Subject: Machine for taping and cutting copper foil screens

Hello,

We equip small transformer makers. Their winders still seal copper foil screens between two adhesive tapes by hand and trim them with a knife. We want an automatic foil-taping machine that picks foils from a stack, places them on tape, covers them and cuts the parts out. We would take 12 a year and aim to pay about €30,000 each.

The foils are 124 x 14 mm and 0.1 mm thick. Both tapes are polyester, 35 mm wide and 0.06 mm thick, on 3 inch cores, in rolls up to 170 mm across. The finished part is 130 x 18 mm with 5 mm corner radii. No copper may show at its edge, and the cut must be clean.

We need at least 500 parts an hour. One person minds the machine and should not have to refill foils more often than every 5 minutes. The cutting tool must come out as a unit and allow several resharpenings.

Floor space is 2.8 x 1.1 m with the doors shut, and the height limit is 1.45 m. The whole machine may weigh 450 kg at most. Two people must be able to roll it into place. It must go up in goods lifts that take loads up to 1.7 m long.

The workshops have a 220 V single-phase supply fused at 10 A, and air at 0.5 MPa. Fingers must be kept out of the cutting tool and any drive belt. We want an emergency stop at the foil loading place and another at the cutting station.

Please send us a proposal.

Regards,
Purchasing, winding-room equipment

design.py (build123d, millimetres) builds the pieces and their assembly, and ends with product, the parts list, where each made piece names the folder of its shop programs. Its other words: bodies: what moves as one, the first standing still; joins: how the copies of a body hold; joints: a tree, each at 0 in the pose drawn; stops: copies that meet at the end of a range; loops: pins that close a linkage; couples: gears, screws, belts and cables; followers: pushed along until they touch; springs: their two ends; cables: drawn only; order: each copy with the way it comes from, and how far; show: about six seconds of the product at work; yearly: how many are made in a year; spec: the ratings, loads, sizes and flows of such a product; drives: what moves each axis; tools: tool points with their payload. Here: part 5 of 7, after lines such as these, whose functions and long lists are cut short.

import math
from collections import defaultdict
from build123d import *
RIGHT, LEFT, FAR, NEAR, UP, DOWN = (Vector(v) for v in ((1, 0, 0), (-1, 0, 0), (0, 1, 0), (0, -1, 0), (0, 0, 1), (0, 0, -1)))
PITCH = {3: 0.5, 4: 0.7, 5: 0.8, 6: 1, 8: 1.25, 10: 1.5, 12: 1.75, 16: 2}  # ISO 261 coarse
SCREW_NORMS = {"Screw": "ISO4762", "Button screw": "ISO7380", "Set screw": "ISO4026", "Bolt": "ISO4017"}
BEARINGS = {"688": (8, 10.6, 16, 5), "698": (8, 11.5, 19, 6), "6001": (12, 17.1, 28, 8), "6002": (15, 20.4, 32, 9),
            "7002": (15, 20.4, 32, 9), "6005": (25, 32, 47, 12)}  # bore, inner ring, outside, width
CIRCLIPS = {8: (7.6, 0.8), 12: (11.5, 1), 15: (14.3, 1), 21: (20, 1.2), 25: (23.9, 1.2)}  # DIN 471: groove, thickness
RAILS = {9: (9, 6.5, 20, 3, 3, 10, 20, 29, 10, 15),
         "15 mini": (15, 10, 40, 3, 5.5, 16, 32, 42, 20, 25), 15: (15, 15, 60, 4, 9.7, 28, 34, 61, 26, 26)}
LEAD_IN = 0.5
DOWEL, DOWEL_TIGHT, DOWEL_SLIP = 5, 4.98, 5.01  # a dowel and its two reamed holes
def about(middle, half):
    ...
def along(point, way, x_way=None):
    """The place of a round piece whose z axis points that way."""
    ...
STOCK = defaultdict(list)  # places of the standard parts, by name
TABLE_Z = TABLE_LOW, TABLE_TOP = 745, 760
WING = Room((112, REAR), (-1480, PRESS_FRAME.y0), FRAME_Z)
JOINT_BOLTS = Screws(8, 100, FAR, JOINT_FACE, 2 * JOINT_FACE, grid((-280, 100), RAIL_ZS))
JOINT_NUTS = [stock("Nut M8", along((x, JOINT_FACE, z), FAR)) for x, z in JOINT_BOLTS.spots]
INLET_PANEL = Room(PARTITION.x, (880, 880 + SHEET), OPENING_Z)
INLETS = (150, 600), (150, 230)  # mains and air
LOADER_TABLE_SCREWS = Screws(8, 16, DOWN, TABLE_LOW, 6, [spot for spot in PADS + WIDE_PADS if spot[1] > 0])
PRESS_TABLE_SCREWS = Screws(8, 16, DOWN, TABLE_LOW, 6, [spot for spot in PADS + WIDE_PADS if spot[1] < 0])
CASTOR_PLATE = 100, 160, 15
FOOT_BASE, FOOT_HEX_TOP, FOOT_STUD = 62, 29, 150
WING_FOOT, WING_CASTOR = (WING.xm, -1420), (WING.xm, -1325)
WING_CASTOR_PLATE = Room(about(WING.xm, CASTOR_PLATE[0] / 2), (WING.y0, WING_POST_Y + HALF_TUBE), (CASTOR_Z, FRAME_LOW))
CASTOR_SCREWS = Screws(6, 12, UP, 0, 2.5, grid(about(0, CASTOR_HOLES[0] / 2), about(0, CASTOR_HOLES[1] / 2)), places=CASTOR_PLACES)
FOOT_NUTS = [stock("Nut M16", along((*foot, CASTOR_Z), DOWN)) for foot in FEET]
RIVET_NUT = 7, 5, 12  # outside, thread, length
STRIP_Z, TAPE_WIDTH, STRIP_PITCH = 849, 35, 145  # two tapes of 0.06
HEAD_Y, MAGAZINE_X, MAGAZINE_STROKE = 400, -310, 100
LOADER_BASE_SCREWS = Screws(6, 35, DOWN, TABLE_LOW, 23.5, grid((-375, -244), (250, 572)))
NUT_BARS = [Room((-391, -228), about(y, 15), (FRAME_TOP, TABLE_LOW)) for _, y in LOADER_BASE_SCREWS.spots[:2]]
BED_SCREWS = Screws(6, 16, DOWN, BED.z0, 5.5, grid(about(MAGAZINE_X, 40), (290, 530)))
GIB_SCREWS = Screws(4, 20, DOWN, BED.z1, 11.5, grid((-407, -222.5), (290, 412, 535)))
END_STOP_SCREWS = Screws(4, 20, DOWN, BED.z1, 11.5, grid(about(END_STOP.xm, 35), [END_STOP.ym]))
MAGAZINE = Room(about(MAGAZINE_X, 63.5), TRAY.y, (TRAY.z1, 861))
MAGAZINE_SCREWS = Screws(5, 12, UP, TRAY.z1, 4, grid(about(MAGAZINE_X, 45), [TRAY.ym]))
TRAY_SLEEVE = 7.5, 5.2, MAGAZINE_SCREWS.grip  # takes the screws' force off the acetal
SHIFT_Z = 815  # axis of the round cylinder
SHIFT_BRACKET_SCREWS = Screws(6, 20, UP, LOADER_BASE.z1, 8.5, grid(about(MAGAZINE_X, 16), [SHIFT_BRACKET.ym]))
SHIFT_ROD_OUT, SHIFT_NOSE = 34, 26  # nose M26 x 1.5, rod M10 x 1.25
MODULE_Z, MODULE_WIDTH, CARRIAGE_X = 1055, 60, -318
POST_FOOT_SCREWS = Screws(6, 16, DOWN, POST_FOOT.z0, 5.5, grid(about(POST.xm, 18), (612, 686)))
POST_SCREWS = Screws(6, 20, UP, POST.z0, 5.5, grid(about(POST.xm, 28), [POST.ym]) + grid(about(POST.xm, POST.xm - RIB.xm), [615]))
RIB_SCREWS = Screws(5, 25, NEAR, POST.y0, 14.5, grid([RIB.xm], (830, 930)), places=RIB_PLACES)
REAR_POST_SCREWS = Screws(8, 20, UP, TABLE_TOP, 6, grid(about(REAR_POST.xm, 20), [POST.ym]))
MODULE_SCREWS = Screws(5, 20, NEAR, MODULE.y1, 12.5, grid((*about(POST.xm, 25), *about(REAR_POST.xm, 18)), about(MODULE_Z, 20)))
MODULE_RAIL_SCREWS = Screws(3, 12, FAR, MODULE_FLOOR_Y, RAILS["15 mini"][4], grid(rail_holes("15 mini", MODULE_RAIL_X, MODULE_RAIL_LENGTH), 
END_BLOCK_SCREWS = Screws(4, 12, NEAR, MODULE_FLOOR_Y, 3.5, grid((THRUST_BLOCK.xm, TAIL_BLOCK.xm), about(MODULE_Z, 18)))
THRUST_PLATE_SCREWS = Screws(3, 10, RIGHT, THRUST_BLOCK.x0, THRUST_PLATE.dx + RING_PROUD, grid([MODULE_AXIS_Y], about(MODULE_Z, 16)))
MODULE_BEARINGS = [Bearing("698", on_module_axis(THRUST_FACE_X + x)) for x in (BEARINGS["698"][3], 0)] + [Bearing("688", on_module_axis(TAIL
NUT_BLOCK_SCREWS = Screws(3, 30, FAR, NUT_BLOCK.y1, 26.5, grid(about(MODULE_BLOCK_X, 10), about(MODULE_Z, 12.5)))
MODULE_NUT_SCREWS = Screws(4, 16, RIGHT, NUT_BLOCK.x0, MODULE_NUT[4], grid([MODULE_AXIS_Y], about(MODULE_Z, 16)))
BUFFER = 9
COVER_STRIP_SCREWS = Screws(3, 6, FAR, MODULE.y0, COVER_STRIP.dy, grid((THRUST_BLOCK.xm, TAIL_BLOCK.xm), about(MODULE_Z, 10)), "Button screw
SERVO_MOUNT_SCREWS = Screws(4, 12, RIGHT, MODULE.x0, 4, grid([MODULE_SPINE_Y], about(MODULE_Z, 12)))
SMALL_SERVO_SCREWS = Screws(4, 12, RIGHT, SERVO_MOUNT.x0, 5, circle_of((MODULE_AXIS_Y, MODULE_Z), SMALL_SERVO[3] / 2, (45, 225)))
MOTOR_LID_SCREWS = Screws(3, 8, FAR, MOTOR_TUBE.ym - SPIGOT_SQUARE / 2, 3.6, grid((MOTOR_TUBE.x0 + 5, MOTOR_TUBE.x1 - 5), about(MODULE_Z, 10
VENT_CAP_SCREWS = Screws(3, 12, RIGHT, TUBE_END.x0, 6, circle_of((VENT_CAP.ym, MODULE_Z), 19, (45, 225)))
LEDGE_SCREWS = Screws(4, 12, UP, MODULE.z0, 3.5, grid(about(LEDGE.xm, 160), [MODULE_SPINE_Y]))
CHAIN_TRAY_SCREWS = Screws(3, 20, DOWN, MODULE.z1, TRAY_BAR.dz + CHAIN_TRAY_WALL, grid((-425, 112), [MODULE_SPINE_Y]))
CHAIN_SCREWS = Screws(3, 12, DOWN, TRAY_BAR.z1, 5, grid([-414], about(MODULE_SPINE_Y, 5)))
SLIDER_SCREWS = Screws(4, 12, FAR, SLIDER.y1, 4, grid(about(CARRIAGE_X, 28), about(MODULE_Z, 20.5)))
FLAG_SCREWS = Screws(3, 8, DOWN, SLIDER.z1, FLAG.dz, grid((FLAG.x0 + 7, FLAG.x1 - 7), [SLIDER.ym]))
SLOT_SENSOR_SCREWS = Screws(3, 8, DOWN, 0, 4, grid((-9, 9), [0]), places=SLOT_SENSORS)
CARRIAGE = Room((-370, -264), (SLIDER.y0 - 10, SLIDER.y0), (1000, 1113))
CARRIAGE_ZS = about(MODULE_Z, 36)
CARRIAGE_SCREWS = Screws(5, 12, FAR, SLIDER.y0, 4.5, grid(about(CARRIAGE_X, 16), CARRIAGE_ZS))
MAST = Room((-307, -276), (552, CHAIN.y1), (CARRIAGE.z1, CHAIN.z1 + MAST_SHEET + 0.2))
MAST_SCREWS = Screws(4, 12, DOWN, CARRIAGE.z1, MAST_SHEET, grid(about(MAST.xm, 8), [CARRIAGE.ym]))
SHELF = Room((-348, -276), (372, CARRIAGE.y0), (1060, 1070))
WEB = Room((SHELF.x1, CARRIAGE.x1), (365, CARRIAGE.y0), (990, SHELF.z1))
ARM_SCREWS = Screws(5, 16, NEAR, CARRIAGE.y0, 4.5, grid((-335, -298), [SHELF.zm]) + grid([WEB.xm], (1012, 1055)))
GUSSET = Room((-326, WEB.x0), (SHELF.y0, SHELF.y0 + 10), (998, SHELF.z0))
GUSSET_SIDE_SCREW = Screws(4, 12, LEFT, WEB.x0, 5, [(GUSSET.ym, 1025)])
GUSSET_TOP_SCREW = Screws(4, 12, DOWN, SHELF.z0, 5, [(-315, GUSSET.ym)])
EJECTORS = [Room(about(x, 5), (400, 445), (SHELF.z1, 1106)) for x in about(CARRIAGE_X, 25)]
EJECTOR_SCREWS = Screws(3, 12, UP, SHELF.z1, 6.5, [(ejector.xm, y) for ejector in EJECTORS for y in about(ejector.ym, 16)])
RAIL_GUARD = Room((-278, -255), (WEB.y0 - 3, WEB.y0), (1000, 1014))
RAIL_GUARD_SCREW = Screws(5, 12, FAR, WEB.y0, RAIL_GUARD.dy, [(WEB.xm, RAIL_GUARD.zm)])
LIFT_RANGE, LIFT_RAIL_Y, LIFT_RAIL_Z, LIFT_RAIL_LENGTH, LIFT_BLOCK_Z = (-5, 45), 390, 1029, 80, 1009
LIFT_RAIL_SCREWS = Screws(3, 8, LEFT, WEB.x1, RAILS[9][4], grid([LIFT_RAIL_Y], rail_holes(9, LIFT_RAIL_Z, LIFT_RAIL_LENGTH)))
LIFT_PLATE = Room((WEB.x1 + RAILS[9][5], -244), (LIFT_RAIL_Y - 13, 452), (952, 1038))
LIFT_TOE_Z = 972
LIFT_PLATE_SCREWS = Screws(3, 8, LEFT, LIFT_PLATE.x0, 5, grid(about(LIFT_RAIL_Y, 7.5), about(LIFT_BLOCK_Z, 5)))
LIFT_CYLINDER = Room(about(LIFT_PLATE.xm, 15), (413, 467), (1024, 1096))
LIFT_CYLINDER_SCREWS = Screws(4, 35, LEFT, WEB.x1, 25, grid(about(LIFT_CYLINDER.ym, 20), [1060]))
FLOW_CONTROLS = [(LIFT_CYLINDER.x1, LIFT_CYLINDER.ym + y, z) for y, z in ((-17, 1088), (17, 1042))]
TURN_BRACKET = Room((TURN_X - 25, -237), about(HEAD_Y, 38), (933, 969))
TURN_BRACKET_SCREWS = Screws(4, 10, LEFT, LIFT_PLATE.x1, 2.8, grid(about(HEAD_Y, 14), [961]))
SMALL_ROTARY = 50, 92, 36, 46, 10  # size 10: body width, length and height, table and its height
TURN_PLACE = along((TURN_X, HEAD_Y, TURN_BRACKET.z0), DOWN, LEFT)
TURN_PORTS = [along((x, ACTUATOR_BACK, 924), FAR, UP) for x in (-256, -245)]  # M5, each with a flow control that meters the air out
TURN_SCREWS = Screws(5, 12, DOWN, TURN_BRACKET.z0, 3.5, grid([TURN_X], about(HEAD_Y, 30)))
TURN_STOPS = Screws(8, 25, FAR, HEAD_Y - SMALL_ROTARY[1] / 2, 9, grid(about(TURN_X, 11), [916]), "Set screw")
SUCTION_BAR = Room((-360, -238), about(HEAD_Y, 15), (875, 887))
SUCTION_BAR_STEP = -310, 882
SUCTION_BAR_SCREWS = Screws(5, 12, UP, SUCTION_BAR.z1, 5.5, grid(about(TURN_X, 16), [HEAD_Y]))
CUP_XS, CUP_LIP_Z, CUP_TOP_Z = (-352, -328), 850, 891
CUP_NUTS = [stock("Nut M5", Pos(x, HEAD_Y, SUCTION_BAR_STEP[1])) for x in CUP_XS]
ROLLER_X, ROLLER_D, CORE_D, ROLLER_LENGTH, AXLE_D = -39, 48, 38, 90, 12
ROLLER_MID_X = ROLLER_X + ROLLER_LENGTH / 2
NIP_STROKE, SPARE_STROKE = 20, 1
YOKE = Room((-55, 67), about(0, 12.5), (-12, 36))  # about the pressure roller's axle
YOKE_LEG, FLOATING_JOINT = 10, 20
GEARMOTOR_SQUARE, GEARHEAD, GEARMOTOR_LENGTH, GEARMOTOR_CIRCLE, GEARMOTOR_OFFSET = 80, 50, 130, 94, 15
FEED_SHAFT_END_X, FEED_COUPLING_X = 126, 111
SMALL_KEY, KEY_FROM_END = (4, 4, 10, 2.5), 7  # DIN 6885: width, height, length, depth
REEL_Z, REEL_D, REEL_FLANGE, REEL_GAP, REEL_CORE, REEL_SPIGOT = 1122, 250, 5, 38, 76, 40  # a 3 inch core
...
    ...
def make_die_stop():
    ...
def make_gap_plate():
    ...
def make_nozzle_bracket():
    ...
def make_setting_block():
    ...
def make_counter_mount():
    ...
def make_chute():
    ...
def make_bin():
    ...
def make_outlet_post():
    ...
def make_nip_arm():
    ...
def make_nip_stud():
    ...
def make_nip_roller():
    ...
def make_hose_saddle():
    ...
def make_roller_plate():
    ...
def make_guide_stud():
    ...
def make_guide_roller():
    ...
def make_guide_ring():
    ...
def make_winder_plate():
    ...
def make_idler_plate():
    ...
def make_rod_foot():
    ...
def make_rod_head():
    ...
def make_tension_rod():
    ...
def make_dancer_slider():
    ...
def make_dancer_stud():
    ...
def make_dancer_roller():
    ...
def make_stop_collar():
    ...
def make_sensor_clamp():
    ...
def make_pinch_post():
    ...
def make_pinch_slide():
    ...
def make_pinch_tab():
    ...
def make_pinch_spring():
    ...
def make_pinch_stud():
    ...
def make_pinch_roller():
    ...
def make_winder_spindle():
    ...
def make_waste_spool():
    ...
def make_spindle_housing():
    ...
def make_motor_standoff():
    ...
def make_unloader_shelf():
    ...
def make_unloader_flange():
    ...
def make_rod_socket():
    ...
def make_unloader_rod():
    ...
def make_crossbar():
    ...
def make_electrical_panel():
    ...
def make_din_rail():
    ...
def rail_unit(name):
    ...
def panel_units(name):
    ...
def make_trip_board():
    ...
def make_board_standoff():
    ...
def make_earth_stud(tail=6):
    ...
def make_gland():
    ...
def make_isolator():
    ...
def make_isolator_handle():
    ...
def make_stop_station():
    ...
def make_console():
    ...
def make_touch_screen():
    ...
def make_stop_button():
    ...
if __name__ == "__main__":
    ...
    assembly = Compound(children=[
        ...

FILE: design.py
        *copies(sleeve(DOWEL, 0, 16, LEAD_IN), [along((CARRIAGE_X, CARRIAGE.y1 - 8, z), FAR) for z in CARRIAGE_ZS] + FEEDER.dowels + LAMINATOR.dowels),  # Dowel
        MAST.place * make_hose_mast(),  # Hose mast
        SHELF.place * make_head_shelf(),  # Head shelf
        WEB.place * make_head_web(),  # Head web
        GUSSET.place * make_gusset(),  # Gusset
        *copies(make_ejector(), [room.place for room in EJECTORS]),  # Ejector
        RAIL_GUARD.place * make_rail_guard(),  # Rail guard
        along((WEB.x1, LIFT_RAIL_Y, LIFT_RAIL_Z), RIGHT, UP) * make_rail(9, LIFT_RAIL_LENGTH),  # Lift rail
        along((WEB.x1, LIFT_RAIL_Y, LIFT_BLOCK_Z), RIGHT, UP) * make_rail_block(9),  # Lift block
        LIFT_CYLINDER.place * make_lift_cylinder(),  # Lift cylinder
        along((LIFT_PLATE.xm, LIFT_CYLINDER.ym, LIFT_TOE_Z), DOWN) * make_piston_rod(25, 10, 65, 6, 9),  # Lift rod
        *copies(make_flow_control(), [along(point, RIGHT, UP) for point in FLOW_CONTROLS] + TURN_PORTS + UNLOADER_PORTS),  # Flow control
        LIFT_PLATE.place * make_lift_plate(),  # Lift plate
        TURN_BRACKET.place * make_turn_bracket(),  # Turn bracket
        TURN_PLACE * make_rotary_body(*SMALL_ROTARY, [TURN_SCREWS, TURN_STOPS], TURN_PLACE, TURN_PORTS, cover_screws=True),  # Turn actuator
        TURN_PLACE * make_rotary_table(*SMALL_ROTARY, SUCTION_BAR_SCREWS, TURN_PLACE),  # Turn table
        SUCTION_BAR.place * make_suction_bar(),  # Suction bar
        *copies(make_cup(), [Pos(x, HEAD_Y, SUCTION_BAR.z0) for x in CUP_XS]),  # Suction cup

        *copies(make_feeder_cheek(), [side * FEEDER.cheek.place for side in FEEDER.sides]),  # Feeder cheek
        *copies(make_laminator_cheek(), [side * LAMINATOR.cheek.place for side in LAMINATOR.sides]),  # Laminator cheek
        *copies(make_feed_core(), [head.feed for head in TAPE_HEADS]),  # Feed core
        *copies(make_roller_core(), [roller.place for roller in RUBBER_ROLLERS]),  # Roller core
        *copies(make_roller_cover(), [roller.place for roller in RUBBER_ROLLERS] + [head.feed for head in TAPE_HEADS]),  # Roller cover
        *copies(make_long_axle(), [along((ROLLER_MID_X - LONG_AXLE / 2, roller.y, roller.z), RIGHT) for roller in RUBBER_ROLLERS[:3]]),  # Long axle
        *copies(make_yoke(), [head.nip * YOKE.place for head in TAPE_HEADS]),  # Yoke
        *copies(make_floating_joint(), [head.nip * Pos(ROLLER_MID_X, 0, YOKE.z1) for head in TAPE_HEADS]),  # Floating joint
        *copies(make_nip_cylinder(), [head.cylinder for head in TAPE_HEADS]),  # Nip cylinder
        *copies(make_piston_rod(25, 12, 35 + SPARE_STROKE, 8, 12), [head.cylinder * Pos(0, 0, NIP_STROKE + 5) for head in TAPE_HEADS]),  # Nip rod
        BRIDGE.place * make_bridge(),  # Bridge
        FEEDER.motor_plate.place * make_feeder_motor_plate(),  # Feeder motor plate
        LAMINATOR.motor_plate.place * make_laminator_motor_plate(),  # Laminator motor plate
        *copies(make_gearmotor(), GEARMOTORS),  # Gearmotor
        *copies(make_gearhead(), GEARMOTORS),  # Gearhead
        *copies(make_motor_shaft(10, 32, key=4), [along((place * Pos(GEARMOTOR_OFFSET, 0, 0)).position, LEFT) for place in GEARMOTORS]),  # Gearmotor shaft
        *copies(make_coupling(32, 41, AXLE_D, 10, keyed=True), [along((FEED_COUPLING_X, head.y, head.feed_z), RIGHT) for head in TAPE_HEADS]),  # Feed coupling
        *copies(make_key(*SMALL_KEY), [place * key_place(SMALL_KEY, AXLE_D) for place in (FEEDER.key, LAMINATOR.key, SPINDLE_KEY)]),  # Small key
        *copies(make_coupling_guard(), [head.guard for head in TAPE_HEADS]),  # Coupling guard
        *copies(make_reel_arm(), [head.arm.place for head in TAPE_HEADS]),  # Reel arm
        *copies(make_reel_stud(), [head.reel.stud for head in TAPE_HEADS]),  # Reel stud
        *copies(make_spring(DRAG_SPRING, DRAG_SPRING_FITTED), [head.reel.stud for head in TAPE_HEADS]),  # Drag spring
        *copies(make_drag_washer(), [head.reel.stud * Pos(0, 0, DRAG_SPRING_FITTED) for head in TAPE_HEADS]),  # Drag washer
        *copies(make_reel_hub(), [head.reel.place for head in TAPE_HEADS]),  # Reel hub
        *copies(make_reel_flange(), FEEDER.flanges + LAMINATOR.flanges),  # Reel flange
        *copies(make_reel_collar(), [head.flanges[1] * Pos(0, 0, REEL_FLANGE) for head in TAPE_HEADS]),  # Reel collar
        *copies(sleeve(TAPE_ROLL_D, REEL_CORE + 0.2, TAPE_WIDTH), [along((TAPE_WIDTH / 2, *head.reel.base[1:]), LEFT) for head in TAPE_HEADS]),  # Tape roll
        TRACK.place * make_track(),  # Track
        *copies(make_track_leg(), [room.place for room in TRACK_LEGS]),  # Track leg

        PULLER_BED.place * make_puller_bed(),  # Puller bed
        PULLER_GUARD.place * make_puller_guard(),  # Puller guard
        FIXED_SUPPORT.place * make_fixed_support(),  # Fixed support
        TAIL_SUPPORT.place * make_tail_support(),  # Tail support
        SUPPORT_COVER.place * make_support_cover(),  # Support cover
        SERVO_PLATE.place * make_servo_plate(),  # Servo plate
        on_puller_axis(PULLER_SHOULDER_Y) * make_puller_screw(),  # Puller screw
        on_puller_axis(PULLER_SLIDE.y1) * make_ball_nut(*PULLER_NUT, PULLER_NUT_SCREWS, on_puller_axis(PULLER_SLIDE.y1)),  # Puller nut
        on_puller_axis(THRUST_FACE_Y, FAR) * make_nut(15, 22, 8, (20, 7)),  # Puller lock nut
        on_puller_axis(FIXED_SUPPORT.y0) * sleeve(36, 22, BUFFER),  # Short buffer
        on_puller_axis(TAIL_SUPPORT.y1, FAR) * sleeve(38, 22, LONG_BUFFER),  # Long buffer
        on_puller_axis(SERVO_PLATE.y0 - 51, FAR) * make_coupling(40, 50, 12, 14),  # Puller coupling
        on_puller_axis(SERVO_PLATE.y1) * make_servo(*LARGE_SERVO),  # Puller servo
        on_puller_axis(SERVO_PLATE.y1) * make_motor_shaft(*LARGE_SERVO[4:6]),  # Puller servo shaft
        along((0, PULLER_RAIL_Y, PULLER_BED.z1), UP, FAR) * make_rail(15, PULLER_RAIL_LENGTH),  # Puller rail
        along((0, PULLER_SLIDE.ym, PULLER_BED.z1), UP, FAR) * make_rail_block(15),  # Puller block
        PULLER_SLIDE.place * make_puller_slide(),  # Puller slide
        *copies(make_clamp_frame(), [place * CLAMP.place for place in CLAMP_PLACES]),  # Clamp frame
        *copies(make_jaw(), [place * JAW.place for place in CLAMP_PLACES]),  # Jaw
        *copies(make_jaw_pad(), [place * JAW_PAD.place for place in CLAMP_PLACES]),  # Jaw pad
        *copies(make_clamp_cylinder(), [place * CLAMP_CYLINDER.place for place in CLAMP_PLACES]),  # Clamp cylinder
        *copies(make_piston_rod(16, 6, 57 + SPARE_STROKE, 5, 8), [place * along((0, 0, JAW.z1), DOWN) for place in CLAMP_PLACES]),  # Clamp rod

        PRESS_BASE.place * make_press_base(),  # Press base
        BOLSTER.place * make_bolster(),  # Bolster
        *copies(make_column(), [Pos(COLUMN_X, y, COLUMN_Z[0]) for y in COLUMN_YS]),  # Column
        TOP_SUPPORT.place * make_top_support(),  # Top support
        PRESS_HEAD.place * make_press_head(),  # Press head
        *copies(make_screw("Set screw M8x16"), [along(point, RIGHT) for point in COLUMN_CLAMPS]),  # Column screw
        Pos(COLUMN_X, PRESS_Y, HEIGHT_SCREW_TIP) * make_height_screw(),  # Height screw
        Pos(COLUMN_X, PRESS_Y, TOP_SUPPORT.z1) * make_screw_ring(),  # Screw ring
        Pos(COLUMN_X, PRESS_Y, HANDWHEEL_Z[0]) * make_handwheel(),  # Handwheel
        *copies(sleeve(4, 0, 20, 0.4), [along((COLUMN_X - 10, PRESS_Y, HANDWHEEL_PIN_Z), RIGHT), *REEL_PINS]),  # Cross pin
        Pos(COLUMN_X, LIMIT_SCREW_Y, PRESS_HEAD.z1) * make_shoulder_screw(8, LIMIT_SCREW_LENGTH, 6, 11),  # Limit screw
        Pos(CRANK_X, PRESS_Y, TOP_SENSOR_Z) * make_top_sensor(),  # Top sensor
        *copies(make_grease_nipple(), [along(GREASE_NIPPLE, NEAR), *map(Pos, MAIN_NIPPLES)]),  # Grease nipple
        *copies(make_bearing_cap(), [end * Pos(0, 0, BOSS_HALF) for end in CRANK_ENDS]),  # Bearing cap
        *copies(make_main_bush(), CRANK_ENDS),  # Main bush
        DRIVE_END * make_crankshaft(),  # Crankshaft
        *copies(make_key(*KEY), [DRIVE_END * key_place(KEY, d, z) for z, d in KEY_SEATS]),  # Key
        DRIVE_END * make_eccentric(),  # Eccentric
        DRIVE_END * Pos(THROW, 0, -ROD_WIDTH / 2) * make_connecting_rod(),  # Connecting rod
        DRIVE_END * Pos(THROW, 0, -ROD_WIDTH / 2) * make_rod_bush(),  # Rod bush
        along((CRANK_X - ROD_NIPPLE_SEAT, PRESS_Y, CRANK_Z - THROW), LEFT) * make_cup_nipple(),  # Cup nipple
        along((CRANK_X, PRESS_Y - ROD_WIDTH / 2, WRIST_Z), FAR) * sleeve(WRIST_PIN + 4.04, WRIST_PIN + 0.05, ROD_WIDTH),  # Wrist bush
        along((CRANK_X, PRESS_Y - 20, WRIST_Z), FAR) * sleeve(WRIST_PIN, 0, 40, 1.2),  # Wrist pin
        RAM.place * make_ram(),  # Ram
        RAM_GIB.place * make_ram_gib(),  # Ram gib
        CRANK_COVER.place * make_crank_cover(),  # Crank cover
        DRIVE_END * Pos(0, 0, CAP_FACE) * make_coil_housing(CLUTCH_D),  # Clutch field
        DRIVE_END * Pos(0, 0, CAP_FACE) * make_clutch_rotor(),  # Clutch rotor
        DRIVE_END * Pos(0, 0, CLUTCH_FACE) * make_clutch_armature(),  # Clutch armature
        BRAKE_SIDE * Pos(0, 0, CAP_FACE) * make_coil_housing(BRAKE_D),  # Brake field
        BRAKE_SIDE * Pos(0, 0, CAP_FACE) * make_brake_disc(),  # Brake disc
        FLYWHEEL_PLACE * make_flywheel(),  # Flywheel
        FLYWHEEL_PLACE * Pos(0, 0, OUTBOARD_BEARING_Z - BORE_CLIP[0]) * make_bore_circlip(),  # Flywheel circlip
        FLYWHEEL_PLACE * Pos(0, 0, BEARINGS["6005"][3]) * sleeve(*FLYWHEEL_SPACER),  # Flywheel spacer
        DRIVE_END * Pos(0, 0, CRANK_NOSE) * make_shaft_cap(),  # Shaft cap
        BELT_FRAME * Pos(0, 0, BELT_PLANE) * make_belt(),  # Belt
        PULLEY_PLACE * make_motor_pulley(),  # Motor pulley
        MOTOR_PLACE * make_press_motor(),  # Press motor
        MOTOR_PLACE * make_motor_shaft(14, 30, key=5),  # Press motor shaft
        MOTOR_BRACKET.place * make_motor_bracket(),  # Motor bracket
        MOTOR_PLATE.place * make_motor_plate(),  # Motor plate
        *copies(make_fixing_rod(), [along((MOTOR_PLATE.x0, PRESS_Y, z), LEFT) for z in FIXING_ROD_ZS]),  # Fixing rod

        along((LEVER_X, PRESS_Y + FIXING_ROD[0] / 2, FIXING_ROD_ZS[1]), FAR) * Rot(0, 0, -LEVER_ANGLE) * make_clamping_lever(),  # Clamping lever
        GUARD_PLATE_PLACE * make_guard_plate(),  # Guard plate
        BACK_PANE_PLACE * make_back_pane(),  # Back pane
        GUARD_PLACE * Pos(0, 0, -GUARD_WALL) * make_window_pane(),  # Window pane
        GUARD_PLACE * make_front_belt_cover(),  # Front belt cover
        GUARD_PLACE * make_rear_belt_cover(),  # Rear belt cover
        GUARD_PLACE * make_guard_disc(),  # Guard disc

        DIE_SHOE.place * make_die_shoe(),  # Die shoe
        DIE_HOLDER.place * make_die_holder(),  # Die holder
        DIE.place * make_die(),  # Die
        *copies(sleeve(PILLAR[0], 0, PILLAR[1], 1), [Pos(x, y, DIE_SHOE.z0) for x, y in PILLARS]),  # Guide pillar
        *copies(sleeve(PILLAR_BUSH[0], PILLAR[0], PILLAR_BUSH[1]), [Pos(x, y, PUNCH_HOLDER.z1 - PILLAR_BUSH[1]) for x, y in PILLARS]),  # Pillar bush
        *copies(sleeve(DOWEL, 0, DIE_DOWEL_LENGTH, LEAD_IN), [Pos(x, y, DIE.z0 - DIE_DOWEL_LENGTH / 2) for x, y in DIE_DOWELS]),  # Die dowel
        *copies(sleeve(DOWEL, 0, PUNCH_DOWEL_LENGTH, LEAD_IN), [Pos(x, y, PUNCH_HOLDER.z1 - PUNCH_DOWEL_LENGTH) for x, y in PUNCH_DOWELS]),  # Punch dowel
        PUNCH.place * make_punch(),  # Punch
        BACKING_PLATE.place * make_backing_plate(),  # Backing plate
        PUNCH_HOLDER.place * make_punch_holder(),  # Punch holder
        Pos(CRANK_X, PRESS_Y, RAM.z0) * make_shank(),  # Shank
        STRIPPER.place * make_stripper(),  # Stripper
        *copies(make_stripper_spring(), [Pos(x, y, STRIPPER.z1) for x, y in STRIPPER_BOLTS]),  # Stripper spring
        *copies(make_shoulder_screw(*STRIPPER_BOLT), [Pos(x, y, STRIPPER.z1) for x, y in STRIPPER_BOLTS]),  # Stripper bolt
        *copies(make_strip_guide(), [room.place for room in STRIP_GUIDES]),  # Strip guide
        DIE_STOP.place * make_die_stop(),  # Die stop
        GAP_PLATE.place * make_gap_plate(),  # Gap plate
        NOZZLE_BRACKET.place * make_nozzle_bracket(),  # Nozzle bracket
        SETTING_BLOCK.place * make_setting_block(),  # Setting block
        *copies(make_strip_sensor(), map(Pos, STRIP_SENSORS)),  # Strip sensor
        TOOL_GUARD.place * make_tool_guard(),  # Tool guard
        REAR_GUARD.place * make_rear_guard(),  # Rear guard
        COUNTER_MOUNT.place * make_counter_mount(),  # Counter mount
        COUNTER.place * make_part_counter(),  # Part counter
        Pos(CHUTE_X, PRESS_Y, TABLE_LOW) * make_chute(),  # Chute
        BIN.place * make_bin(),  # Bin

        *copies(make_outlet_post(), [side * OUTLET_POST.place for side in OUTLET_SIDES]),  # Outlet post
        along((YOKE.x0, OUTLET_Y, OUTLET_Z), RIGHT) * make_short_axle(),  # Short axle
        NIP_ARM.place * make_nip_arm(),  # Nip arm
        *copies(make_nip_stud(), [OUTLET_NIP.stud, LOW_IDLER.stud]),  # Nip stud
        *copies(make_nip_roller(), [OUTLET_NIP.place, LOW_IDLER.place]),  # Nip roller
        HOSE_SADDLE.place * make_hose_saddle(),  # Hose saddle
        ROLLER_PLATE.place * make_roller_plate(),  # Roller plate
        *copies(make_guide_stud(), [roller.stud for roller in GUIDE_ROLLERS]),  # Guide stud
        *copies(make_guide_roller(), [roller.place for roller in GUIDE_ROLLERS]),  # Guide roller
        *copies(make_guide_ring(), GUIDE_RING_PLACES),  # Guide ring
        WINDER_PLATE.place * make_winder_plate(),  # Winder plate
        IDLER_PLATE.place * make_idler_plate(),  # Idler plate
        ROD_FOOT.place * make_rod_foot(),  # Rod foot
        ROD_HEAD.place * make_rod_head(),  # Rod head
        *copies(make_tension_rod(), [Pos(x, y, ROD_FOOT.z1) for x, y in ROD_LOW_SCREWS.spots]),  # Tension rod
        DANCER.place * make_dancer_slider(),  # Dancer slider
        *copies(make_ball_bush(), [Pos(x, y, DANCER.zm - BALL_BUSH[1] / 2) for x, y in DANCER_RODS]),  # Ball bush
        DANCER_IDLER.stud * make_dancer_stud(),  # Dancer stud
        DANCER_IDLER.place * make_dancer_roller(),  # Dancer roller
        *copies(make_stop_collar(), DANCER_COLLAR_PLACES),  # Stop collar
        *copies(make_sensor_clamp(), [room.place for room in SENSOR_CLAMPS]),  # Sensor clamp
        *copies(make_sensor(), SENSORS),  # Sensor
        PINCH_POST.place * make_pinch_post(),  # Pinch post
        along((PINCH_POST.x0, PINCH_Y, PINCH_RAIL_Z), LEFT, UP) * make_rail(9, PINCH_RAIL_LENGTH),  # Pinch rail
        along((PINCH_POST.x0, PINCH_Y, PINCH_BLOCK_Z), LEFT, UP) * make_rail_block(9),  # Pinch block
        PINCH_SLIDE.place * make_pinch_slide(),  # Pinch slide
        PINCH_TAB.place * make_pinch_tab(),  # Pinch tab
        Pos(PINCH_SLIDE.xm, PINCH_Y, PINCH_SLIDE.z1) * make_pinch_spring(),  # Pinch spring
        PINCH_IDLER.stud * make_pinch_stud(),  # Pinch stud
        PINCH_IDLER.place * make_pinch_roller(),  # Pinch roller
        along((SPINDLE_X[0], WINDER_Y, WINDER_Z), RIGHT) * make_winder_spindle(),  # Winder spindle
        along((0, WINDER_Y, WINDER_Z), RIGHT) * make_waste_spool(),  # Waste spool
        SPINDLE_HOUSING.place * make_spindle_housing(),  # Spindle housing
        along((WINDER_COUPLING_X, WINDER_Y, WINDER_Z), RIGHT) * make_coupling(25, 30, AXLE_D, 10, keyed=True),  # Winder coupling
        *copies(make_motor_standoff(), [along((WING.x0, y, z), RIGHT) for y, z in STANDOFFS]),  # Motor standoff
        UNLOADER_SHELF.place * make_unloader_shelf(),  # Unloader shelf
        UNLOADER_PLACE * make_rotary_body(*LARGE_ROTARY, [UNLOADER_SCREWS, UNLOADER_STOPS], UNLOADER_PLACE, UNLOADER_PORTS),  # Unloader actuator
        UNLOADER_PLACE * make_rotary_table(*LARGE_ROTARY, UNLOADER_FLANGE_SCREWS, UNLOADER_PLACE),  # Unloader table
        UNLOADER_FLANGE.place * make_unloader_flange(),  # Unloader flange
        Pos(0, UNLOADER_Y, UNLOADER_FLANGE.z1) * make_rod_socket(),  # Rod socket
        Pos(0, UNLOADER_Y, UNLOADER_FLANGE.z0) * make_unloader_rod(),  # Unloader rod
        Pos(0, UNLOADER_Y, CROSSBAR_Z) * make_crossbar(),  # Crossbar

        PANEL.place * make_electrical_panel(),  # Electrical panel
        on_panel(PANEL.ym, DIN_RAIL_Z) * make_din_rail(),  # DIN rail
        *copies(make_earth_stud(), [on_panel(*EARTH_STUD), *(along(point, DOWN) for point in TABLE_EARTHS)]),  # Earth stud
        *copies(make_earth_stud(0), [along(point, DOWN) for point in FRAME_EARTHS]),  # Frame earth stud
        ISOLATOR_PLACE * make_isolator(),  # Isolator
        ISOLATOR_PLACE * make_isolator_handle(),  # Isolator handle
        rail_unit("Press starter"),  # Press starter
        rail_unit("Breakers"),  # Breakers
        rail_unit("Contactor"),  # Contactor
        rail_unit("Safety relay"),  # Safety relay
        rail_unit("Power supply"),  # Power supply
        rail_unit("PLC"),  # PLC
        rail_unit("Terminals"),  # Terminals
        *panel_units("Transfer drive"),  # Transfer drive
        *panel_units("Puller drive"),  # Puller drive
        *panel_units("Speed controller"),  # Speed controller
        *panel_units("Valve manifold"),  # Valve manifold
        *panel_units("Air service unit"),  # Air service unit
        BOARD_PLACE * Pos(0, 0, BOARD_STANDOFF) * make_trip_board(),  # Trip board
        *copies(make_board_standoff(), [BOARD_PLACE * Pos(x, y, 0) for x, y in BOARD_SCREWS.spots]),  # Board standoff
        *copies(make_gland(), [along((x, INLET_PANEL.y1, z), FAR) for x, z in INLETS]),  # Gland
        *copies(make_nut(20, 26, 6), [along((x, INLET_PANEL.y0, z), NEAR) for x, z in INLETS]),  # Gland nut
        CONSOLE.place * make_console(),  # Console
        along((CONSOLE.x0, CONSOLE.ym, SCREEN_Z), LEFT, NEAR) * make_touch_screen(),  # Touch screen
        Pos(CONSOLE.xm, CONSOLE.ym, CONSOLE.z1) * make_stop_button(),  # Stop button
        along((CONSOLE.xm, CONSOLE.ym, CONSOLE.z1 - 3), DOWN) * make_nut(22, 27, 6),  # Button nut
        STOP_STATION.place * make_stop_station(),  # Stop station

        *standard("Bearing 688 inner"),  # Bearing 688 inner
        *standard("Bearing 688 outer"),  # Bearing 688 outer
        *standard("Bearing 698 inner"),  # Bearing 698 inner
        *standard("Bearing 698 outer"),  # Bearing 698 outer
        *standard("Bearing 6001 inner"),  # Bearing 6001 inner
        *standard("Bearing 6001 outer"),  # Bearing 6001 outer
        *standard("Bearing 6002 inner"),  # Bearing 6002 inner
        *standard("Bearing 6002 outer"),  # Bearing 6002 outer
        *standard("Bearing 6005 inner"),  # Bearing 6005 inner
        *standard("Bearing 6005 outer"),  # Bearing 6005 outer
        *standard("Bearing 7002 inner"),  # Bearing 7002 inner
        *standard("Bearing 7002 outer"),  # Bearing 7002 outer
        *standard("Bolt M10x40"),  # Bolt M10x40
        *standard("Button screw M3x6"),  # Button screw M3x6
        *standard("Button screw M3x8"),  # Button screw M3x8
        *standard("Button screw M4x6"),  # Button screw M4x6
        *standard("Button screw M4x8"),  # Button screw M4x8
        *standard("Button screw M4x10"),  # Button screw M4x10
        *standard("Button screw M5x16"),  # Button screw M5x16
        *standard("Circlip 8"),  # Circlip 8
        *standard("Circlip 12"),  # Circlip 12
        *standard("Circlip 15"),  # Circlip 15
        *standard("Circlip 21"),  # Circlip 21
        *standard("Circlip 25"),  # Circlip 25
        *standard("Nut M5"),  # Nut M5
        *standard("Nut M6"),  # Nut M6
        *standard("Nut M8"),  # Nut M8
        *standard("Nut M16"),  # Nut M16
        *standard("Screw M3x8"),  # Screw M3x8
        *standard("Screw M3x10"),  # Screw M3x10
        *standard("Screw M3x12"),  # Screw M3x12
        *standard("Screw M3x20"),  # Screw M3x20
        *standard("Screw M3x25"),  # Screw M3x25
        *standard("Screw M3x30"),  # Screw M3x30
        *standard("Screw M4x8"),  # Screw M4x8
        *standard("Screw M4x10"),  # Screw M4x10
        *standard("Screw M4x12"),  # Screw M4x12
        *standard("Screw M4x16"),  # Screw M4x16
        *standard("Screw M4x20"),  # Screw M4x20
        *standard("Screw M4x25"),  # Screw M4x25
        *standard("Screw M4x35"),  # Screw M4x35
        *standard("Screw M4x60"),  # Screw M4x60
        *standard("Screw M5x10"),  # Screw M5x10
        *standard("Screw M5x12"),  # Screw M5x12
        *standard("Screw M5x16"),  # Screw M5x16
        *standard("Screw M5x20"),  # Screw M5x20
        *standard("Screw M5x25"),  # Screw M5x25
        *standard("Screw M5x35"),  # Screw M5x35
        *standard("Screw M5x45"),  # Screw M5x45
        *standard("Screw M5x55"),  # Screw M5x55
        *standard("Screw M5x60"),  # Screw M5x60
        *standard("Screw M6x12"),  # Screw M6x12
        *standard("Screw M6x16"),  # Screw M6x16
        *standard("Screw M6x20"),  # Screw M6x20
        *standard("Screw M6x25"),  # Screw M6x25
        *standard("Screw M6x35"),  # Screw M6x35
        *standard("Screw M6x40"),  # Screw M6x40
        *standard("Screw M8x12"),  # Screw M8x12
        *standard("Screw M8x16"),  # Screw M8x16
        *standard("Screw M8x20"),  # Screw M8x20
        *standard("Screw M8x25"),  # Screw M8x25
        *standard("Screw M8x40"),  # Screw M8x40
        *standard("Screw M8x100"),  # Screw M8x100
        *standard("Screw M10x30"),  # Screw M10x30
        *standard("Set screw M3x4"),  # Set screw M3x4
        *standard("Set screw M4x5"),  # Set screw M4x5
        *standard("Set screw M4x6"),  # Set screw M4x6
        *standard("Set screw M5x10"),  # Set screw M5x10
        *standard("Set screw M6x12"),  # Set screw M6x12
        *standard("Set screw M8x12"),  # Set screw M8x12
        *standard("Set screw M8x20"),  # Set screw M8x20
        *standard("Set screw M8x25"),  # Set screw M8x25
        *standard("Spacer 12x6"),  # Spacer 12x6
        *standard("Spacer 12x23"),  # Spacer 12x23
    ])


# ================================================================ the product: pieces
PIECES = {}
ALUMINIUM, PROFILE, BENT_ALUMINIUM = "aluminium 6061-T6", "aluminium 6063-T6", "aluminium 5052-H32"
STEEL, SHEET_STEEL, C45, SHAFT_STEEL = "mild steel S235", "steel DC01", "steel C45", "hardened shaft steel"
WHITE, LILAC, PINK, PRESS_BLUE, PALE_BLUE, IVORY = (f"#{code} paint" for code in ("fafafa", "bfbfff", "ffbfff", "1277af", "cfffff", "fffff0"))
GREEN, GREY, BLACK, BRIGHT = "#22cc55 paint", "#999991 paint", "black plastic", "#f0f0f0 steel"


def made(material, finish, listed):
    for name in listed.split(", "):
        PIECES[name] = {"folder": name.lower().replace(" ", "_"), "material": material, "finish": finish}


def bought(sold_as, material, finish, grams, **more):
    for name, mass in grams.items():
        PIECES[name] = {"bought": sold_as, "material": material, "finish": finish, "grams": mass, **more}


def actuator(sold_as, finish, case, output):
    bought(sold_as, ALUMINIUM, finish, case)
    bought(sold_as, C45, BRIGHT, output)


def thread(name, male, d, start, end, pitch=None):
    """Lists a thread of a piece; start and end are points, or heights on its axis."""
    start, end = [(0, 0, point) if isinstance(point, (int, float)) else tuple(point) for point in (start, end)]
    PIECES[name].setdefault("threads", []).append({"male": male, "d": d, "pitch": pitch or PITCH[d], "from": start, "to": end})


def tapped_for(name, screws, place, depth, count=None):
    for seat, way in screw_lines(screws, place)[:count]:
        thread(name, False, screws.size, seat + way * screws.grip, seat + way * (screws.grip + depth))


made(STEEL, LILAC, "Frame post, Door rail, Loader cross rail, Press cross rail, Loader joint rail, Press joint rail, Wing post, Wing top rail, "
     "Wing middle rail, Wing rail, Wing front sill, Wing rear sill, Wing tie, Wing end rail, Pad, Wide pad, Mullion")
made(STEEL, PINK, "Castor plate, Wing castor plate")
made(STEEL, PRESS_BLUE, "Top support, Motor plate")
made(STEEL, IVORY, "Bolster")
made(STEEL, WHITE, "Die shoe, Die holder, Punch holder, Setting block, Thrust plate, Support cover, Sensor flag, Hose mast")
made(SHEET_STEEL, LILAC, "End panel, Partition, Inlet panel, Loader floor, Press floor, Door")
made(SHEET_STEEL, WHITE, "Coupling guard, Chute")
made(SHEET_STEEL, PRESS_BLUE, "Crank cover, Guard disc")
made(STEEL, "zinc steel", "Electrical panel")
made(ALUMINIUM, WHITE, "Loader table, Press table, Magazine bed, Front gib, Rear gib, End stop, Shift bracket, Post foot, Front post, Rear post, Post rib, "
     "Thrust block, Tail block, Nut block, Slider, Servo mount, Tube end, Vent cap, Module ledge, Tray bar, Head shelf, Head web, Gusset, Turn bracket, "
     "Yoke, Feeder motor plate, Laminator motor plate, Reel arm, Reel hub, Track, Track leg, Puller bed, Fixed support, Tail support, Servo plate, "
     "Puller slide, Jaw, Die stop, Gap plate, Nozzle bracket, Outlet post, Nip arm, Nip roller, Hose saddle, Roller plate, Guide roller, Winder plate, Rod foot, "
     "Rod head, Dancer slider, Stop collar, Pinch post, Pinch slide, Spindle housing, Motor standoff, Unloader shelf, Unloader flange, Rod socket, Handwheel")
made(ALUMINIUM, PRESS_BLUE, "Motor bracket, Guard plate")
made(ALUMINIUM, PALE_BLUE, "Clamp frame, Sensor clamp, Idler plate, Pinch tab")
made(ALUMINIUM, "aluminium", "Roller core")
for code, listed in {"77ffd9": "Loader base", "9fe2ea": "Nut bar", "8fff70": "Magazine", "fff9ff": "Carriage plate", "77ffff": "Lift plate",
                     "12ffff": "Suction bar", "cfffc7": "Feeder cheek, Laminator cheek", "cfcfff": "Bridge, Strip guide", "ffbfff": "Counter mount",
                     "0000ff": "Guide ring", "ffaec7": "Dancer roller", "ffffad": "Pinch roller"}.items():
    made(ALUMINIUM, f"#{code} paint", listed)
made(PROFILE, WHITE, "Module base, Motor tube, Chain tray")
made(BENT_ALUMINIUM, WHITE, "Cover strip, Motor lid, Rail guard, Reel flange")
made("acetal (POM)", "#c9ffff plastic", "Tray")
made("silicone", "#ffffad rubber", "Roller cover")  # the tape's adhesive lets go of it
made("rubber NBR", "#ffffad rubber", "Jaw pad")
made("PET", "clear", "Back pane, Window pane, Tool guard")
made(C45, BRIGHT, "Feed core, Reel stud, Nip stud, Guide stud, Dancer stud, Winder spindle, Height screw, Screw ring, Bearing cap, "
     "Eccentric, Connecting rod, Ram, Shaft cap, Fixing rod, Shank, Stripper")
made(C45, "#ff40ff paint", "Pinch stud")
made(C45, "#6f6f6a paint", "Motor pulley")
made("alloy steel 42CrMo4", BRIGHT, "Crankshaft, Unloader rod, Crossbar")
made("tool steel O1", BRIGHT, "Die, Punch, Backing plate")
made(SHAFT_STEEL, BRIGHT, "Column, Long axle, Short axle")
made(SHAFT_STEEL, "#ffd9ff steel", "Tension rod")
made("phosphor bronze", "bronze", "Main bush, Rod bush, Ram gib")
made("cast iron", PRESS_BLUE, "Press base, Press head")
made("cast iron", "#d71219 paint", "Flywheel")
made("aluminium A356", PRESS_BLUE, "Front belt cover, Rear belt cover")
made("spring steel", BRIGHT, "Stripper spring")
made("FR4", "green plastic", "Trip board")
made(SHEET_STEEL, WHITE, "Puller guard, Rear guard")
made("spring steel", BRIGHT, "Pinch spring, Drag spring")
made("acetal (POM)", "white plastic", "Drag washer")
made("PC", "clear", "Waste spool")

for name in STOCK:
    kind, _, code = name.removesuffix(" inner").removesuffix(" outer").rpartition(" ")
    if kind == "Circlip":
        groove, thickness = CIRCLIPS[int(code)]
        bought(f"shaft circlip DIN 471 {code} x {thickness}, groove {groove} x {thickness + 0.1:.1f}", "spring steel", "blackened steel", {name: int(code) ** 2 / 300}, flexible=True)
    elif kind == "Spacer":
        bought(f"bearing spacer {code}, 16 outside", STEEL, BRIGHT, {name: 0.68 * int(code.partition("x")[2])})
    elif code == "7002":
        bought("angular contact ball bearing 7002, 15 x 32 x 9", "bearing steel 100Cr6", BRIGHT, {name: 9 if name.endswith("inner") else 22})
    else:
        PIECES[name] = {"bought": f"{({'Nut': 'ISO4032', 'Bearing': 'BEARING'} | SCREW_NORMS)[kind]} {code}"}
PIECES |= {"Dowel": {"bought": "ISO2338 5x16"}, "Cross pin": {"bought": "ISO2338 4x20"}, "Wrist pin": {"bought": "ISO2338 12x40"},
           "Column screw": {"bought": "ISO4026 M8x16", "finish": GREEN}}

bought("ribbed plug for 40 x 40 tube", "LDPE", "#bfbfff plastic", {"Tube plug": 8})
bought("swivel castor 75, plate 70 x 60, 100 kg", STEEL, WHITE, {"Castor fork": 310})
bought("swivel castor 75, plate 70 x 60, 100 kg", "PA6", "white plastic", {"Castor wheel": 120})
bought("levelling foot M16 x 150, base 62", STEEL, WHITE, {"Foot": 520})
bought("shoulder screw 6 x 5, M5", "alloy steel 42CrMo4", BRIGHT, {"Pivot screw": 5})
bought("shoulder screw ISO 7379 6 x 30, M5", "alloy steel 42CrMo4", "blackened steel", {"Stripper bolt": 10})
bought("shoulder screw ISO 7379 8 x 60, M6", "alloy steel 42CrMo4", "blackened steel", {"Limit screw": 30})
bought("nylon spacer washer 6.4 x 12 x 3", "PA6", "white plastic", {"Door washer": 0.3})
bought("snap-in flush lever latch with key lock, cut-out 24 x 88", "PA6", "white plastic", {"Front latch": 50, "Latch": 50, "Latch cam": 5})
bought("stack of copper foil pieces 124 x 14", "copper", "copper", {"Foil stack": 61}, prop=True)
bought("roll of polyester tape 35 wide, 3 inch core", "PET", "#f4e9a0 plastic", {"Tape roll": 760}, prop=True)
actuator("round air cylinder 25 x 100, double acting, with magnetic switches", WHITE, {"Shift cylinder": 170}, {"Shift rod": 140})
actuator("flat air cylinder 25 x 50, double acting, with magnetic switches", WHITE, {"Lift cylinder": 210}, {"Lift rod": 55})
actuator("compact air cylinder 25 x 20, double acting, with magnetic switches", WHITE, {"Nip cylinder": 130}, {"Nip rod": 50})
actuator("free-mount air cylinder 16 x 30, double acting, with magnetic switches", WHITE, {"Clamp cylinder": 75}, {"Clamp rod": 20})
bought("air rotary actuator size 10, rack and pinion, set to 90 of 190 degrees, 0.9 N m, with magnetic switches", ALUMINIUM, WHITE, {"Turn actuator": 450, "Turn table": 80})
bought("air rotary actuator size 70, rack and pinion, 190 degrees, 7 N m, with magnetic switches", ALUMINIUM, IVORY, {"Unloader actuator": 2400, "Unloader table": 480})
bought("elbow flow control M5, for 4 mm hose", "brass C360", WHITE, {"Flow control": 12})
bought("floating joint M8", STEEL, BRIGHT, {"Floating joint": 45})
bought("cylinder nose nut M26 x 1.5", STEEL, "zinc steel", {"Nose nut": 22})
bought("thin nut M10 x 1.25", STEEL, "zinc steel", {"Rod nut": 8})
bought("bearing lock nut M8 x 1", STEEL, "blackened steel", {"Transfer lock nut": 4})
bought("bearing lock nut M15 x 1", STEEL, "blackened steel", {"Puller lock nut": 22})
bought("profile rail and carriage, miniature size 15, 460 long", "bearing steel 100Cr6", BRIGHT, {"Transfer rail": 490, "Transfer block": 60})
bought("profile rail and carriage, miniature size 9, 80 long", "bearing steel 100Cr6", BRIGHT, {"Lift rail": 30, "Lift block": 16})
bought("profile rail and carriage, miniature size 9, 70 long", "bearing steel 100Cr6", BRIGHT, {"Pinch rail": 27, "Pinch block": 16})
bought("profile rail and carriage, size 15, 280 long", "bearing steel 100Cr6", BRIGHT, {"Puller rail": 410, "Puller block": 180})
bought("ball screw and nut 12 x 10, ends machined", "bearing steel 100Cr6", BRIGHT, {"Transfer screw": 430, "Transfer nut": 100})
bought("ball screw and nut 20 x 5, ends machined", "bearing steel 100Cr6", BRIGHT, {"Puller screw": 750, "Puller nut": 350})
bought("ring buffer 14 x 22 x 9", "rubber", "black rubber", {"Transfer buffer": 2.5})
bought("ring buffer 22 x 36 x 9", "rubber", "black rubber", {"Short buffer": 7})
bought("ring buffer 22 x 38 x 22", "rubber", "black rubber", {"Long buffer": 20})
bought("clamp coupling 19 x 28, bores 8 and 7", ALUMINIUM, "aluminium", {"Transfer coupling": 17})
bought("overrunning (freewheel) clamp coupling 32 x 41, bores 12 and 10, 12 N m", STEEL, BRIGHT, {"Feed coupling": 190})
bought("friction slip clamp coupling 25 x 30, bores 12 and 10, set to 0.5 N m", ALUMINIUM, WHITE, {"Winder coupling": 30})
bought("clamp coupling 40 x 50, bores 12 and 14", ALUMINIUM, "aluminium", {"Puller coupling": 140})
actuator("AC servo motor 220 V 100 W, 0.32 N m, 3000 rpm, with encoder", "dark grey paint", {"Transfer servo": 475}, {"Transfer servo shaft": 25})
actuator("AC servo motor 220 V 400 W, 1.27 N m, 3000 rpm, with encoder", "dark grey paint", {"Puller servo": 1200}, {"Puller servo shaft": 85})
actuator("AC gear motor 220 V 25 W, 80 square, 90:1, 8 N m", WHITE, {"Gearmotor": 1450, "Gearhead": 900}, {"Gearmotor shaft": 45})
actuator("single-phase motor IEC 71 B3, 220 V 370 W, 1370 rpm", GREY, {"Press motor": 6100}, {"Press motor shaft": 85})
bought("electromagnetic clutch 24 V 28 W, bore 25, 30 N m, diaphragm armature", STEEL, "blackened steel", {"Clutch field": 900, "Clutch rotor": 1150, "Clutch armature": 360})
bought("spring-applied brake 24 V 15 W, bore 25, 5 N m", STEEL, "blackened steel", {"Brake field": 700, "Brake disc": 450})
bought("V-belt Z38, 10 x 6, inside length 965", "rubber", "black rubber", {"Belt": 59}, flexible=True)
bought("bore circlip DIN 472 47 x 1.75, groove 49.5 x 1.85", "spring steel", "blackened steel", {"Flywheel circlip": 6.5}, flexible=True)
bought("bearing spacer 25x2, 31 outside", STEEL, BRIGHT, {"Flywheel spacer": 4})
bought("parallel key DIN6885 A 8 x 7 x 20, steel C45", C45, BRIGHT, {"Key": 8})
bought("parallel key DIN6885 A 4 x 4 x 10, steel C45", C45, BRIGHT, {"Small key": 1.1})
bought("steel spacer sleeve 8.4 x 12 x 79.5", STEEL, "zinc steel", {"Crush sleeve": 36})
bought("thick washer DIN 7349 M8, 21 x 4, zinc steel", STEEL, "zinc steel", {"Joint washer": 9.1})
bought("hardened dowel pin 5 m6 x 20, steel, ISO 8734", "bearing steel 100Cr6", BRIGHT, {"Die dowel": 3.1})
bought("hardened dowel pin 5 m6 x 30, steel, ISO 8734", "bearing steel 100Cr6", BRIGHT, {"Punch dowel": 4.6})
bought("grommet 7 for a 20 hole", "rubber", "black rubber", {"Grommet": 3}, flexible=True)
bought("grommet 35 for a 40 hole", "rubber", "#bfbfff rubber", {"Panel grommet": 4}, flexible=True)
bought("grommet 46 for a 50 hole in 15 plate", "rubber", "#fafafa rubber", {"Table grommet": 9}, flexible=True)
bought("blind rivet nut M5, flush, for a 7 hole", STEEL, "zinc steel", {"Rivet nut": 1.8})
bought("steel spacer sleeve 5.2 x 7.5 x 4", STEEL, "zinc steel", {"Tray sleeve": 0.7})
bought("earth weld stud M5 with nut, ring lug and lock washer", STEEL, "zinc steel", {"Frame earth stud": 4})
bought("earth stud M5 with ring lug and lock washer", "brass C360", "brass", {"Earth stud": 5})
bought("sintered bronze bush 12 x 16 x 20", "sintered bronze", "bronze", {"Wrist bush": 12})
bought("die-set ball guide: pillar 16 x 105, bush 28 x 37 with preloaded ball cage", "bearing steel 100Cr6", BRIGHT, {"Guide pillar": 165, "Pillar bush": 105})
bought("linear ball bush 12 x 21 x 30, standard, 410 N", "bearing steel 100Cr6", BRIGHT, {"Ball bush": 32})
bought("clamping lever M8 x 20", "zinc", "black paint", {"Clamping lever": 95})
bought("grease nipple M6", STEEL, GREEN, {"Grease nipple": 5})
bought("cup grease nipple DIN 3405 M6", STEEL, "zinc steel", {"Cup nipple": 2})
bought("quick clamp collar, bore 40", ALUMINIUM, WHITE, {"Reel collar": 42})
bought("cable chain 14 x 32 inside, bend radius 49, with end brackets", "PA6-GF30", "#404040 plastic", {"Cable chain": 330})
bought("vacuum ejector 10 wide, nozzle 0.5, with vacuum switch", "PBT-GF30", "#22cc55 plastic", {"Ejector": 25})
bought("bellows suction cup 6, stroke 3, on an M5 buffer stem, stroke 3", "brass C360", WHITE, {"Suction cup": 6})
bought("slot photo sensor 24 V", "PC", BLACK, {"Slot sensor": 4})
bought("reflective photo sensor 24 V", "PC", BLACK, {"Sensor": 4})
bought("diffuse photo sensor 24 V, nose M8 x 1", "PC", "white plastic", {"Strip sensor": 12})
bought("counting photo sensor 24 V", "PC", "white plastic", {"Part counter": 15})
bought("inductive sensor 24 V, M8 x 1", "stainless steel 304", "stainless steel", {"Top sensor": 10})
bought("tote box 300 x 200 x 220", "PP", "blue plastic", {"Bin": 600})
bought("DIN rail 35 x 7.5, 620 long", STEEL, "zinc steel", {"DIN rail": 210})
for name, (sold_as, mass) in {
        "Press starter": ("motor starter 220 V 9 A, coil 24 V, with overload relay set to 2.7 A", 380), "Breakers": ("circuit breakers 220 V, 10 A and three of 6 A", 460),
        "Contactor": ("contactor 220 V 12 A, coil 24 V", 300), "Safety relay": ("safety relay 24 V, two channels", 190),
        "Power supply": ("power supply 220 V to 24 V 5 A, 120 W", 600), "PLC": ("PLC 24 V, 36 inputs, 24 outputs, 2 pulse axes", 750),
        "Terminals": ("terminal blocks, 24 ways on two levels, with earth terminals", 300), "Transfer drive": ("servo drive 220 V 100 W, 2.7 A peak", 800),
        "Puller drive": ("servo drive 220 V 400 W, 7.8 A peak", 1000), "Speed controller": ("speed controller for a 220 V 25 W gearmotor", 350),
        "Valve manifold": ("manifold of ten 5/2 solenoid valves 24 V 1 W", 1600), "Air service unit": ("air filter, regulator and dump valve 24 V", 750)}.items():
    bought(sold_as, "PC-ABS V0", "light grey plastic", {name: mass})
bought("hexagon spacer M3 x 10, male and female", "brass C360", "brass", {"Board standoff": 2})
bought("cable gland M20 x 1.5", "PA6", "light grey plastic", {"Gland": 11})
bought("gland lock nut M20 x 1.5", "PA6", "light grey plastic", {"Gland nut": 2})
bought("control enclosure 180 x 225 x 84", ALUMINIUM, WHITE, {"Console": 1350})
bought("touch screen 4.3 inch 24 V 5 W, with panel clamps", "PC-ABS V0", "dark grey plastic", {"Touch screen": 250})
bought("emergency stop button 22, two break contacts", "PC", "red plastic", {"Stop button": 55})
bought("emergency stop station 68 x 68, two break contacts", "PC", "red plastic", {"Stop station": 139})
bought("main switch for panel mounting, 2 poles, 220 V 20 A, padlockable", "PC-ABS V0", "red plastic", {"Isolator": 140, "Isolator handle": 45})
bought("ring nut M22 x 1.5", "PA6", BLACK, {"Button nut": 2})

for name, d, start, end, *pitch in (
        ("Foot", 16, FOOT_HEX_TOP, FOOT_HEX_TOP + FOOT_STUD), ("Pivot screw", 5, 0, -8), ("Stripper bolt", 5, 0, -STRIPPER_BOLT[3]), ("Limit screw", 6, 0, -11),
        ("Shift cylinder", SHIFT_NOSE, 0, 24, 1.5), ("Shift rod", 10, 0, 22, 1.25), ("Lift rod", 6, 0, 9), ("Nip rod", 8, 0, 12), ("Clamp rod", 5, 0, 8),
        ("Flow control", 5, 0, -4), ("Floating joint", 8, 0, -9), ("Transfer screw", 8, -11, -21, 1), ("Puller screw", 15, -17, -38, 1),
        ("Clamping lever", 8, 20, 0), ("Grease nipple", 6, 0, -6), ("Suction cup", 5, 0, CUP_TOP_Z - SUCTION_BAR.z0), ("Strip sensor", 8, 0, 12, 1),
        ("Top sensor", 8, 30, 0, 1), ("Board standoff", 3, 0, -6), ("Gland", 20, 0, -9, 1.5), ("Stop button", 22, 0, -14, 1.5),
        ("Earth stud", 5, 0, -6), ("Cup nipple", 6, 0, -5.5), ("Height screw", 16, 47, 0), ("Shaft cap", 10, -4, -18)):
    thread(name, True, d, start, end, *pitch)
for name, d, start, end, *pitch in (
        ("Nose nut", SHIFT_NOSE, 0, 8, 1.5), ("Rod nut", 10, 0, 6, 1.25), ("Transfer lock nut", 8, 0, 8.5, 1), ("Puller lock nut", 15, 0, 15, 1),
        ("Floating joint", 8, FLOATING_JOINT, FLOATING_JOINT - 14), ("Board standoff", 3, BOARD_STANDOFF, BOARD_STANDOFF - 6),
        ("Rivet nut", 5, RIVET_NUT[2], 0), ("Gland nut", 20, 0, 6, 1.5), ("Button nut", 22, 0, 6, 1.5), ("Crankshaft", 10, CRANK_NOSE - 0.5, CRANK_NOSE - 20.5),
        ("Castor plate", 16, *about(0, CASTOR_PLATE[2] / 2)), ("Wing castor plate", 16, *(WING_CASTOR_PLATE.at(*WING_FOOT, z) for z in WING_CASTOR_PLATE.z)),
        ("Magazine", 10, *(MAGAZINE.at(MAGAZINE_X, MAGAZINE.y1 - depth, SHIFT_Z) for depth in (0, 17)), 1.25),
        *[("Suction bar", 5, *(SUCTION_BAR.at(x, HEAD_Y, z) for z in (SUCTION_BAR.z0, SUCTION_BAR_STEP[1]))) for x in CUP_XS],
        ("Press head", 16, *(PRESS_HEAD.at(COLUMN_X, PRESS_Y, PRESS_HEAD.z1 - depth) for depth in (0, HEIGHT_THREAD_DEPTH))),
        *[("Lift cylinder", 5, LIFT_CYLINDER.at(*point), LIFT_CYLINDER.at(*point) + LEFT * 5.5) for point in FLOW_CONTROLS]):
    thread(name, False, d, start, end, *pitch)
for name, size in (("Transfer block", "15 mini"), ("Lift block", 9), ("Pinch block", 9), ("Puller block", 15)):
    for point in block_holes(size):
        thread(name, False, RAILS[size][3], point, Vector(point) + DOWN * (RAILS[size][3] + 1.7))
for name, place, ports in (("Turn actuator", TURN_PLACE, TURN_PORTS), ("Unloader actuator", UNLOADER_PLACE, UNLOADER_PORTS)):
    for port in ports:
        thread(name, False, 5, *((place.inverse() * port * Pos(0, 0, -depth)).position for depth in (0, 5.5)))
tapped_for("Turn actuator", TURN_SCREWS, TURN_PLACE, 10)
tapped_for("Turn actuator", TURN_STOPS, TURN_PLACE, 18)
tapped_for("Unloader actuator", UNLOADER_STOPS, UNLOADER_PLACE, 14)
tapped_for("Turn table", SUCTION_BAR_SCREWS, TURN_PLACE, 9)
tapped_for("Unloader actuator", UNLOADER_SCREWS, UNLOADER_PLACE, 15)
tapped_for("Unloader table", UNLOADER_FLANGE_SCREWS, UNLOADER_PLACE, 15)
tapped_for("Ejector", EJECTOR_SCREWS, EJECTORS[0].place, 7, count=2)
tapped_for("Isolator", ISOLATOR_SCREWS, ISOLATOR_PLACE, 8)
tapped_for("Console", CONSOLE_SCREWS, CONSOLE.place, 10)
tapped_for("Console", SCREEN_SCREWS, CONSOLE.place, 3)


# ================================================================ the product: bodies, joins and joints
def names(*items):
    """Copies, from lists, screw patterns, bearings and text; a name without a number is the first copy."""
    found = []
    for item in items:
        if isinstance(item, str):
            found += [name if name.rpartition("-")[2].isdigit() else f"{name}-1" for name in item.split(", ")]
        else:
            found += names(*getattr(item, "names", item))
    return found


def some(name, *numbers):
    return [f"{name}-{n}" for n in numbers]


def every(name, count):
    return some(name, *range(1, count + 1))


BODIES, JOINS, JOINTS, STOPS, DRIVES = {"frame": ["Frame post-1"]}, [], [], [], []


def join(kind, first, *others):
    JOINS.extend([a, b, kind] for a in names(first) for b in names(others))


def joint(name, kind, on, at, axis, parts, span=None, stops=(), **more):
    """A joint and the body of the same name that it moves; stops are the pairs that meet at the ends of its range."""
    BODIES[name] = names(parts)
    JOINTS.append({"name": name, "type": kind, "on": on, "moves": name, "at": list(at), "axis": list(axis), **({"range": list(span)} if span else {}), **more})
    STOPS.extend({"joint": name, "at": end, "between": names(pair)} for end, pair in zip(span or (), stops) if pair)


def drive(name, by, rated, peak, speed, **more):
    DRIVES.append({"joint": name, "by": names(by), "rated": rated, "peak": peak, "speed": speed, **more})


def inner(bearings):
    return [bearing.inner for bearing in bearings]


def outer(bearings):
    return [bearing.outer for bearing in bearings]

def seated(bearings, shaft, housing):
    # The outer rings are pressed; the inner rings are a push fit between shoulders, spacers, nuts and circlips
    join("press", inner(bearings), shaft)
    join("press", outer(bearings), housing)


for k, posts in enumerate(((1, 2), (5, 6), (3, 4), (7, 8)), 1):
    join("weld", some("Door rail", 2 * k - 1, 2 * k), some("Frame post", *posts), f"Mullion-{k}")
for between, posts in ((every("Loader joint rail", 2) + ["Partition"], (1, 3)), (every("Loader cross rail", 2) + ["Inlet panel"], (2, 4)),
                       (every("Press joint rail", 2), (6, 8)), (every("Press cross rail", 2) + ["End panel"], (5, 7))):
    join("weld", between, some("Frame post", *posts))
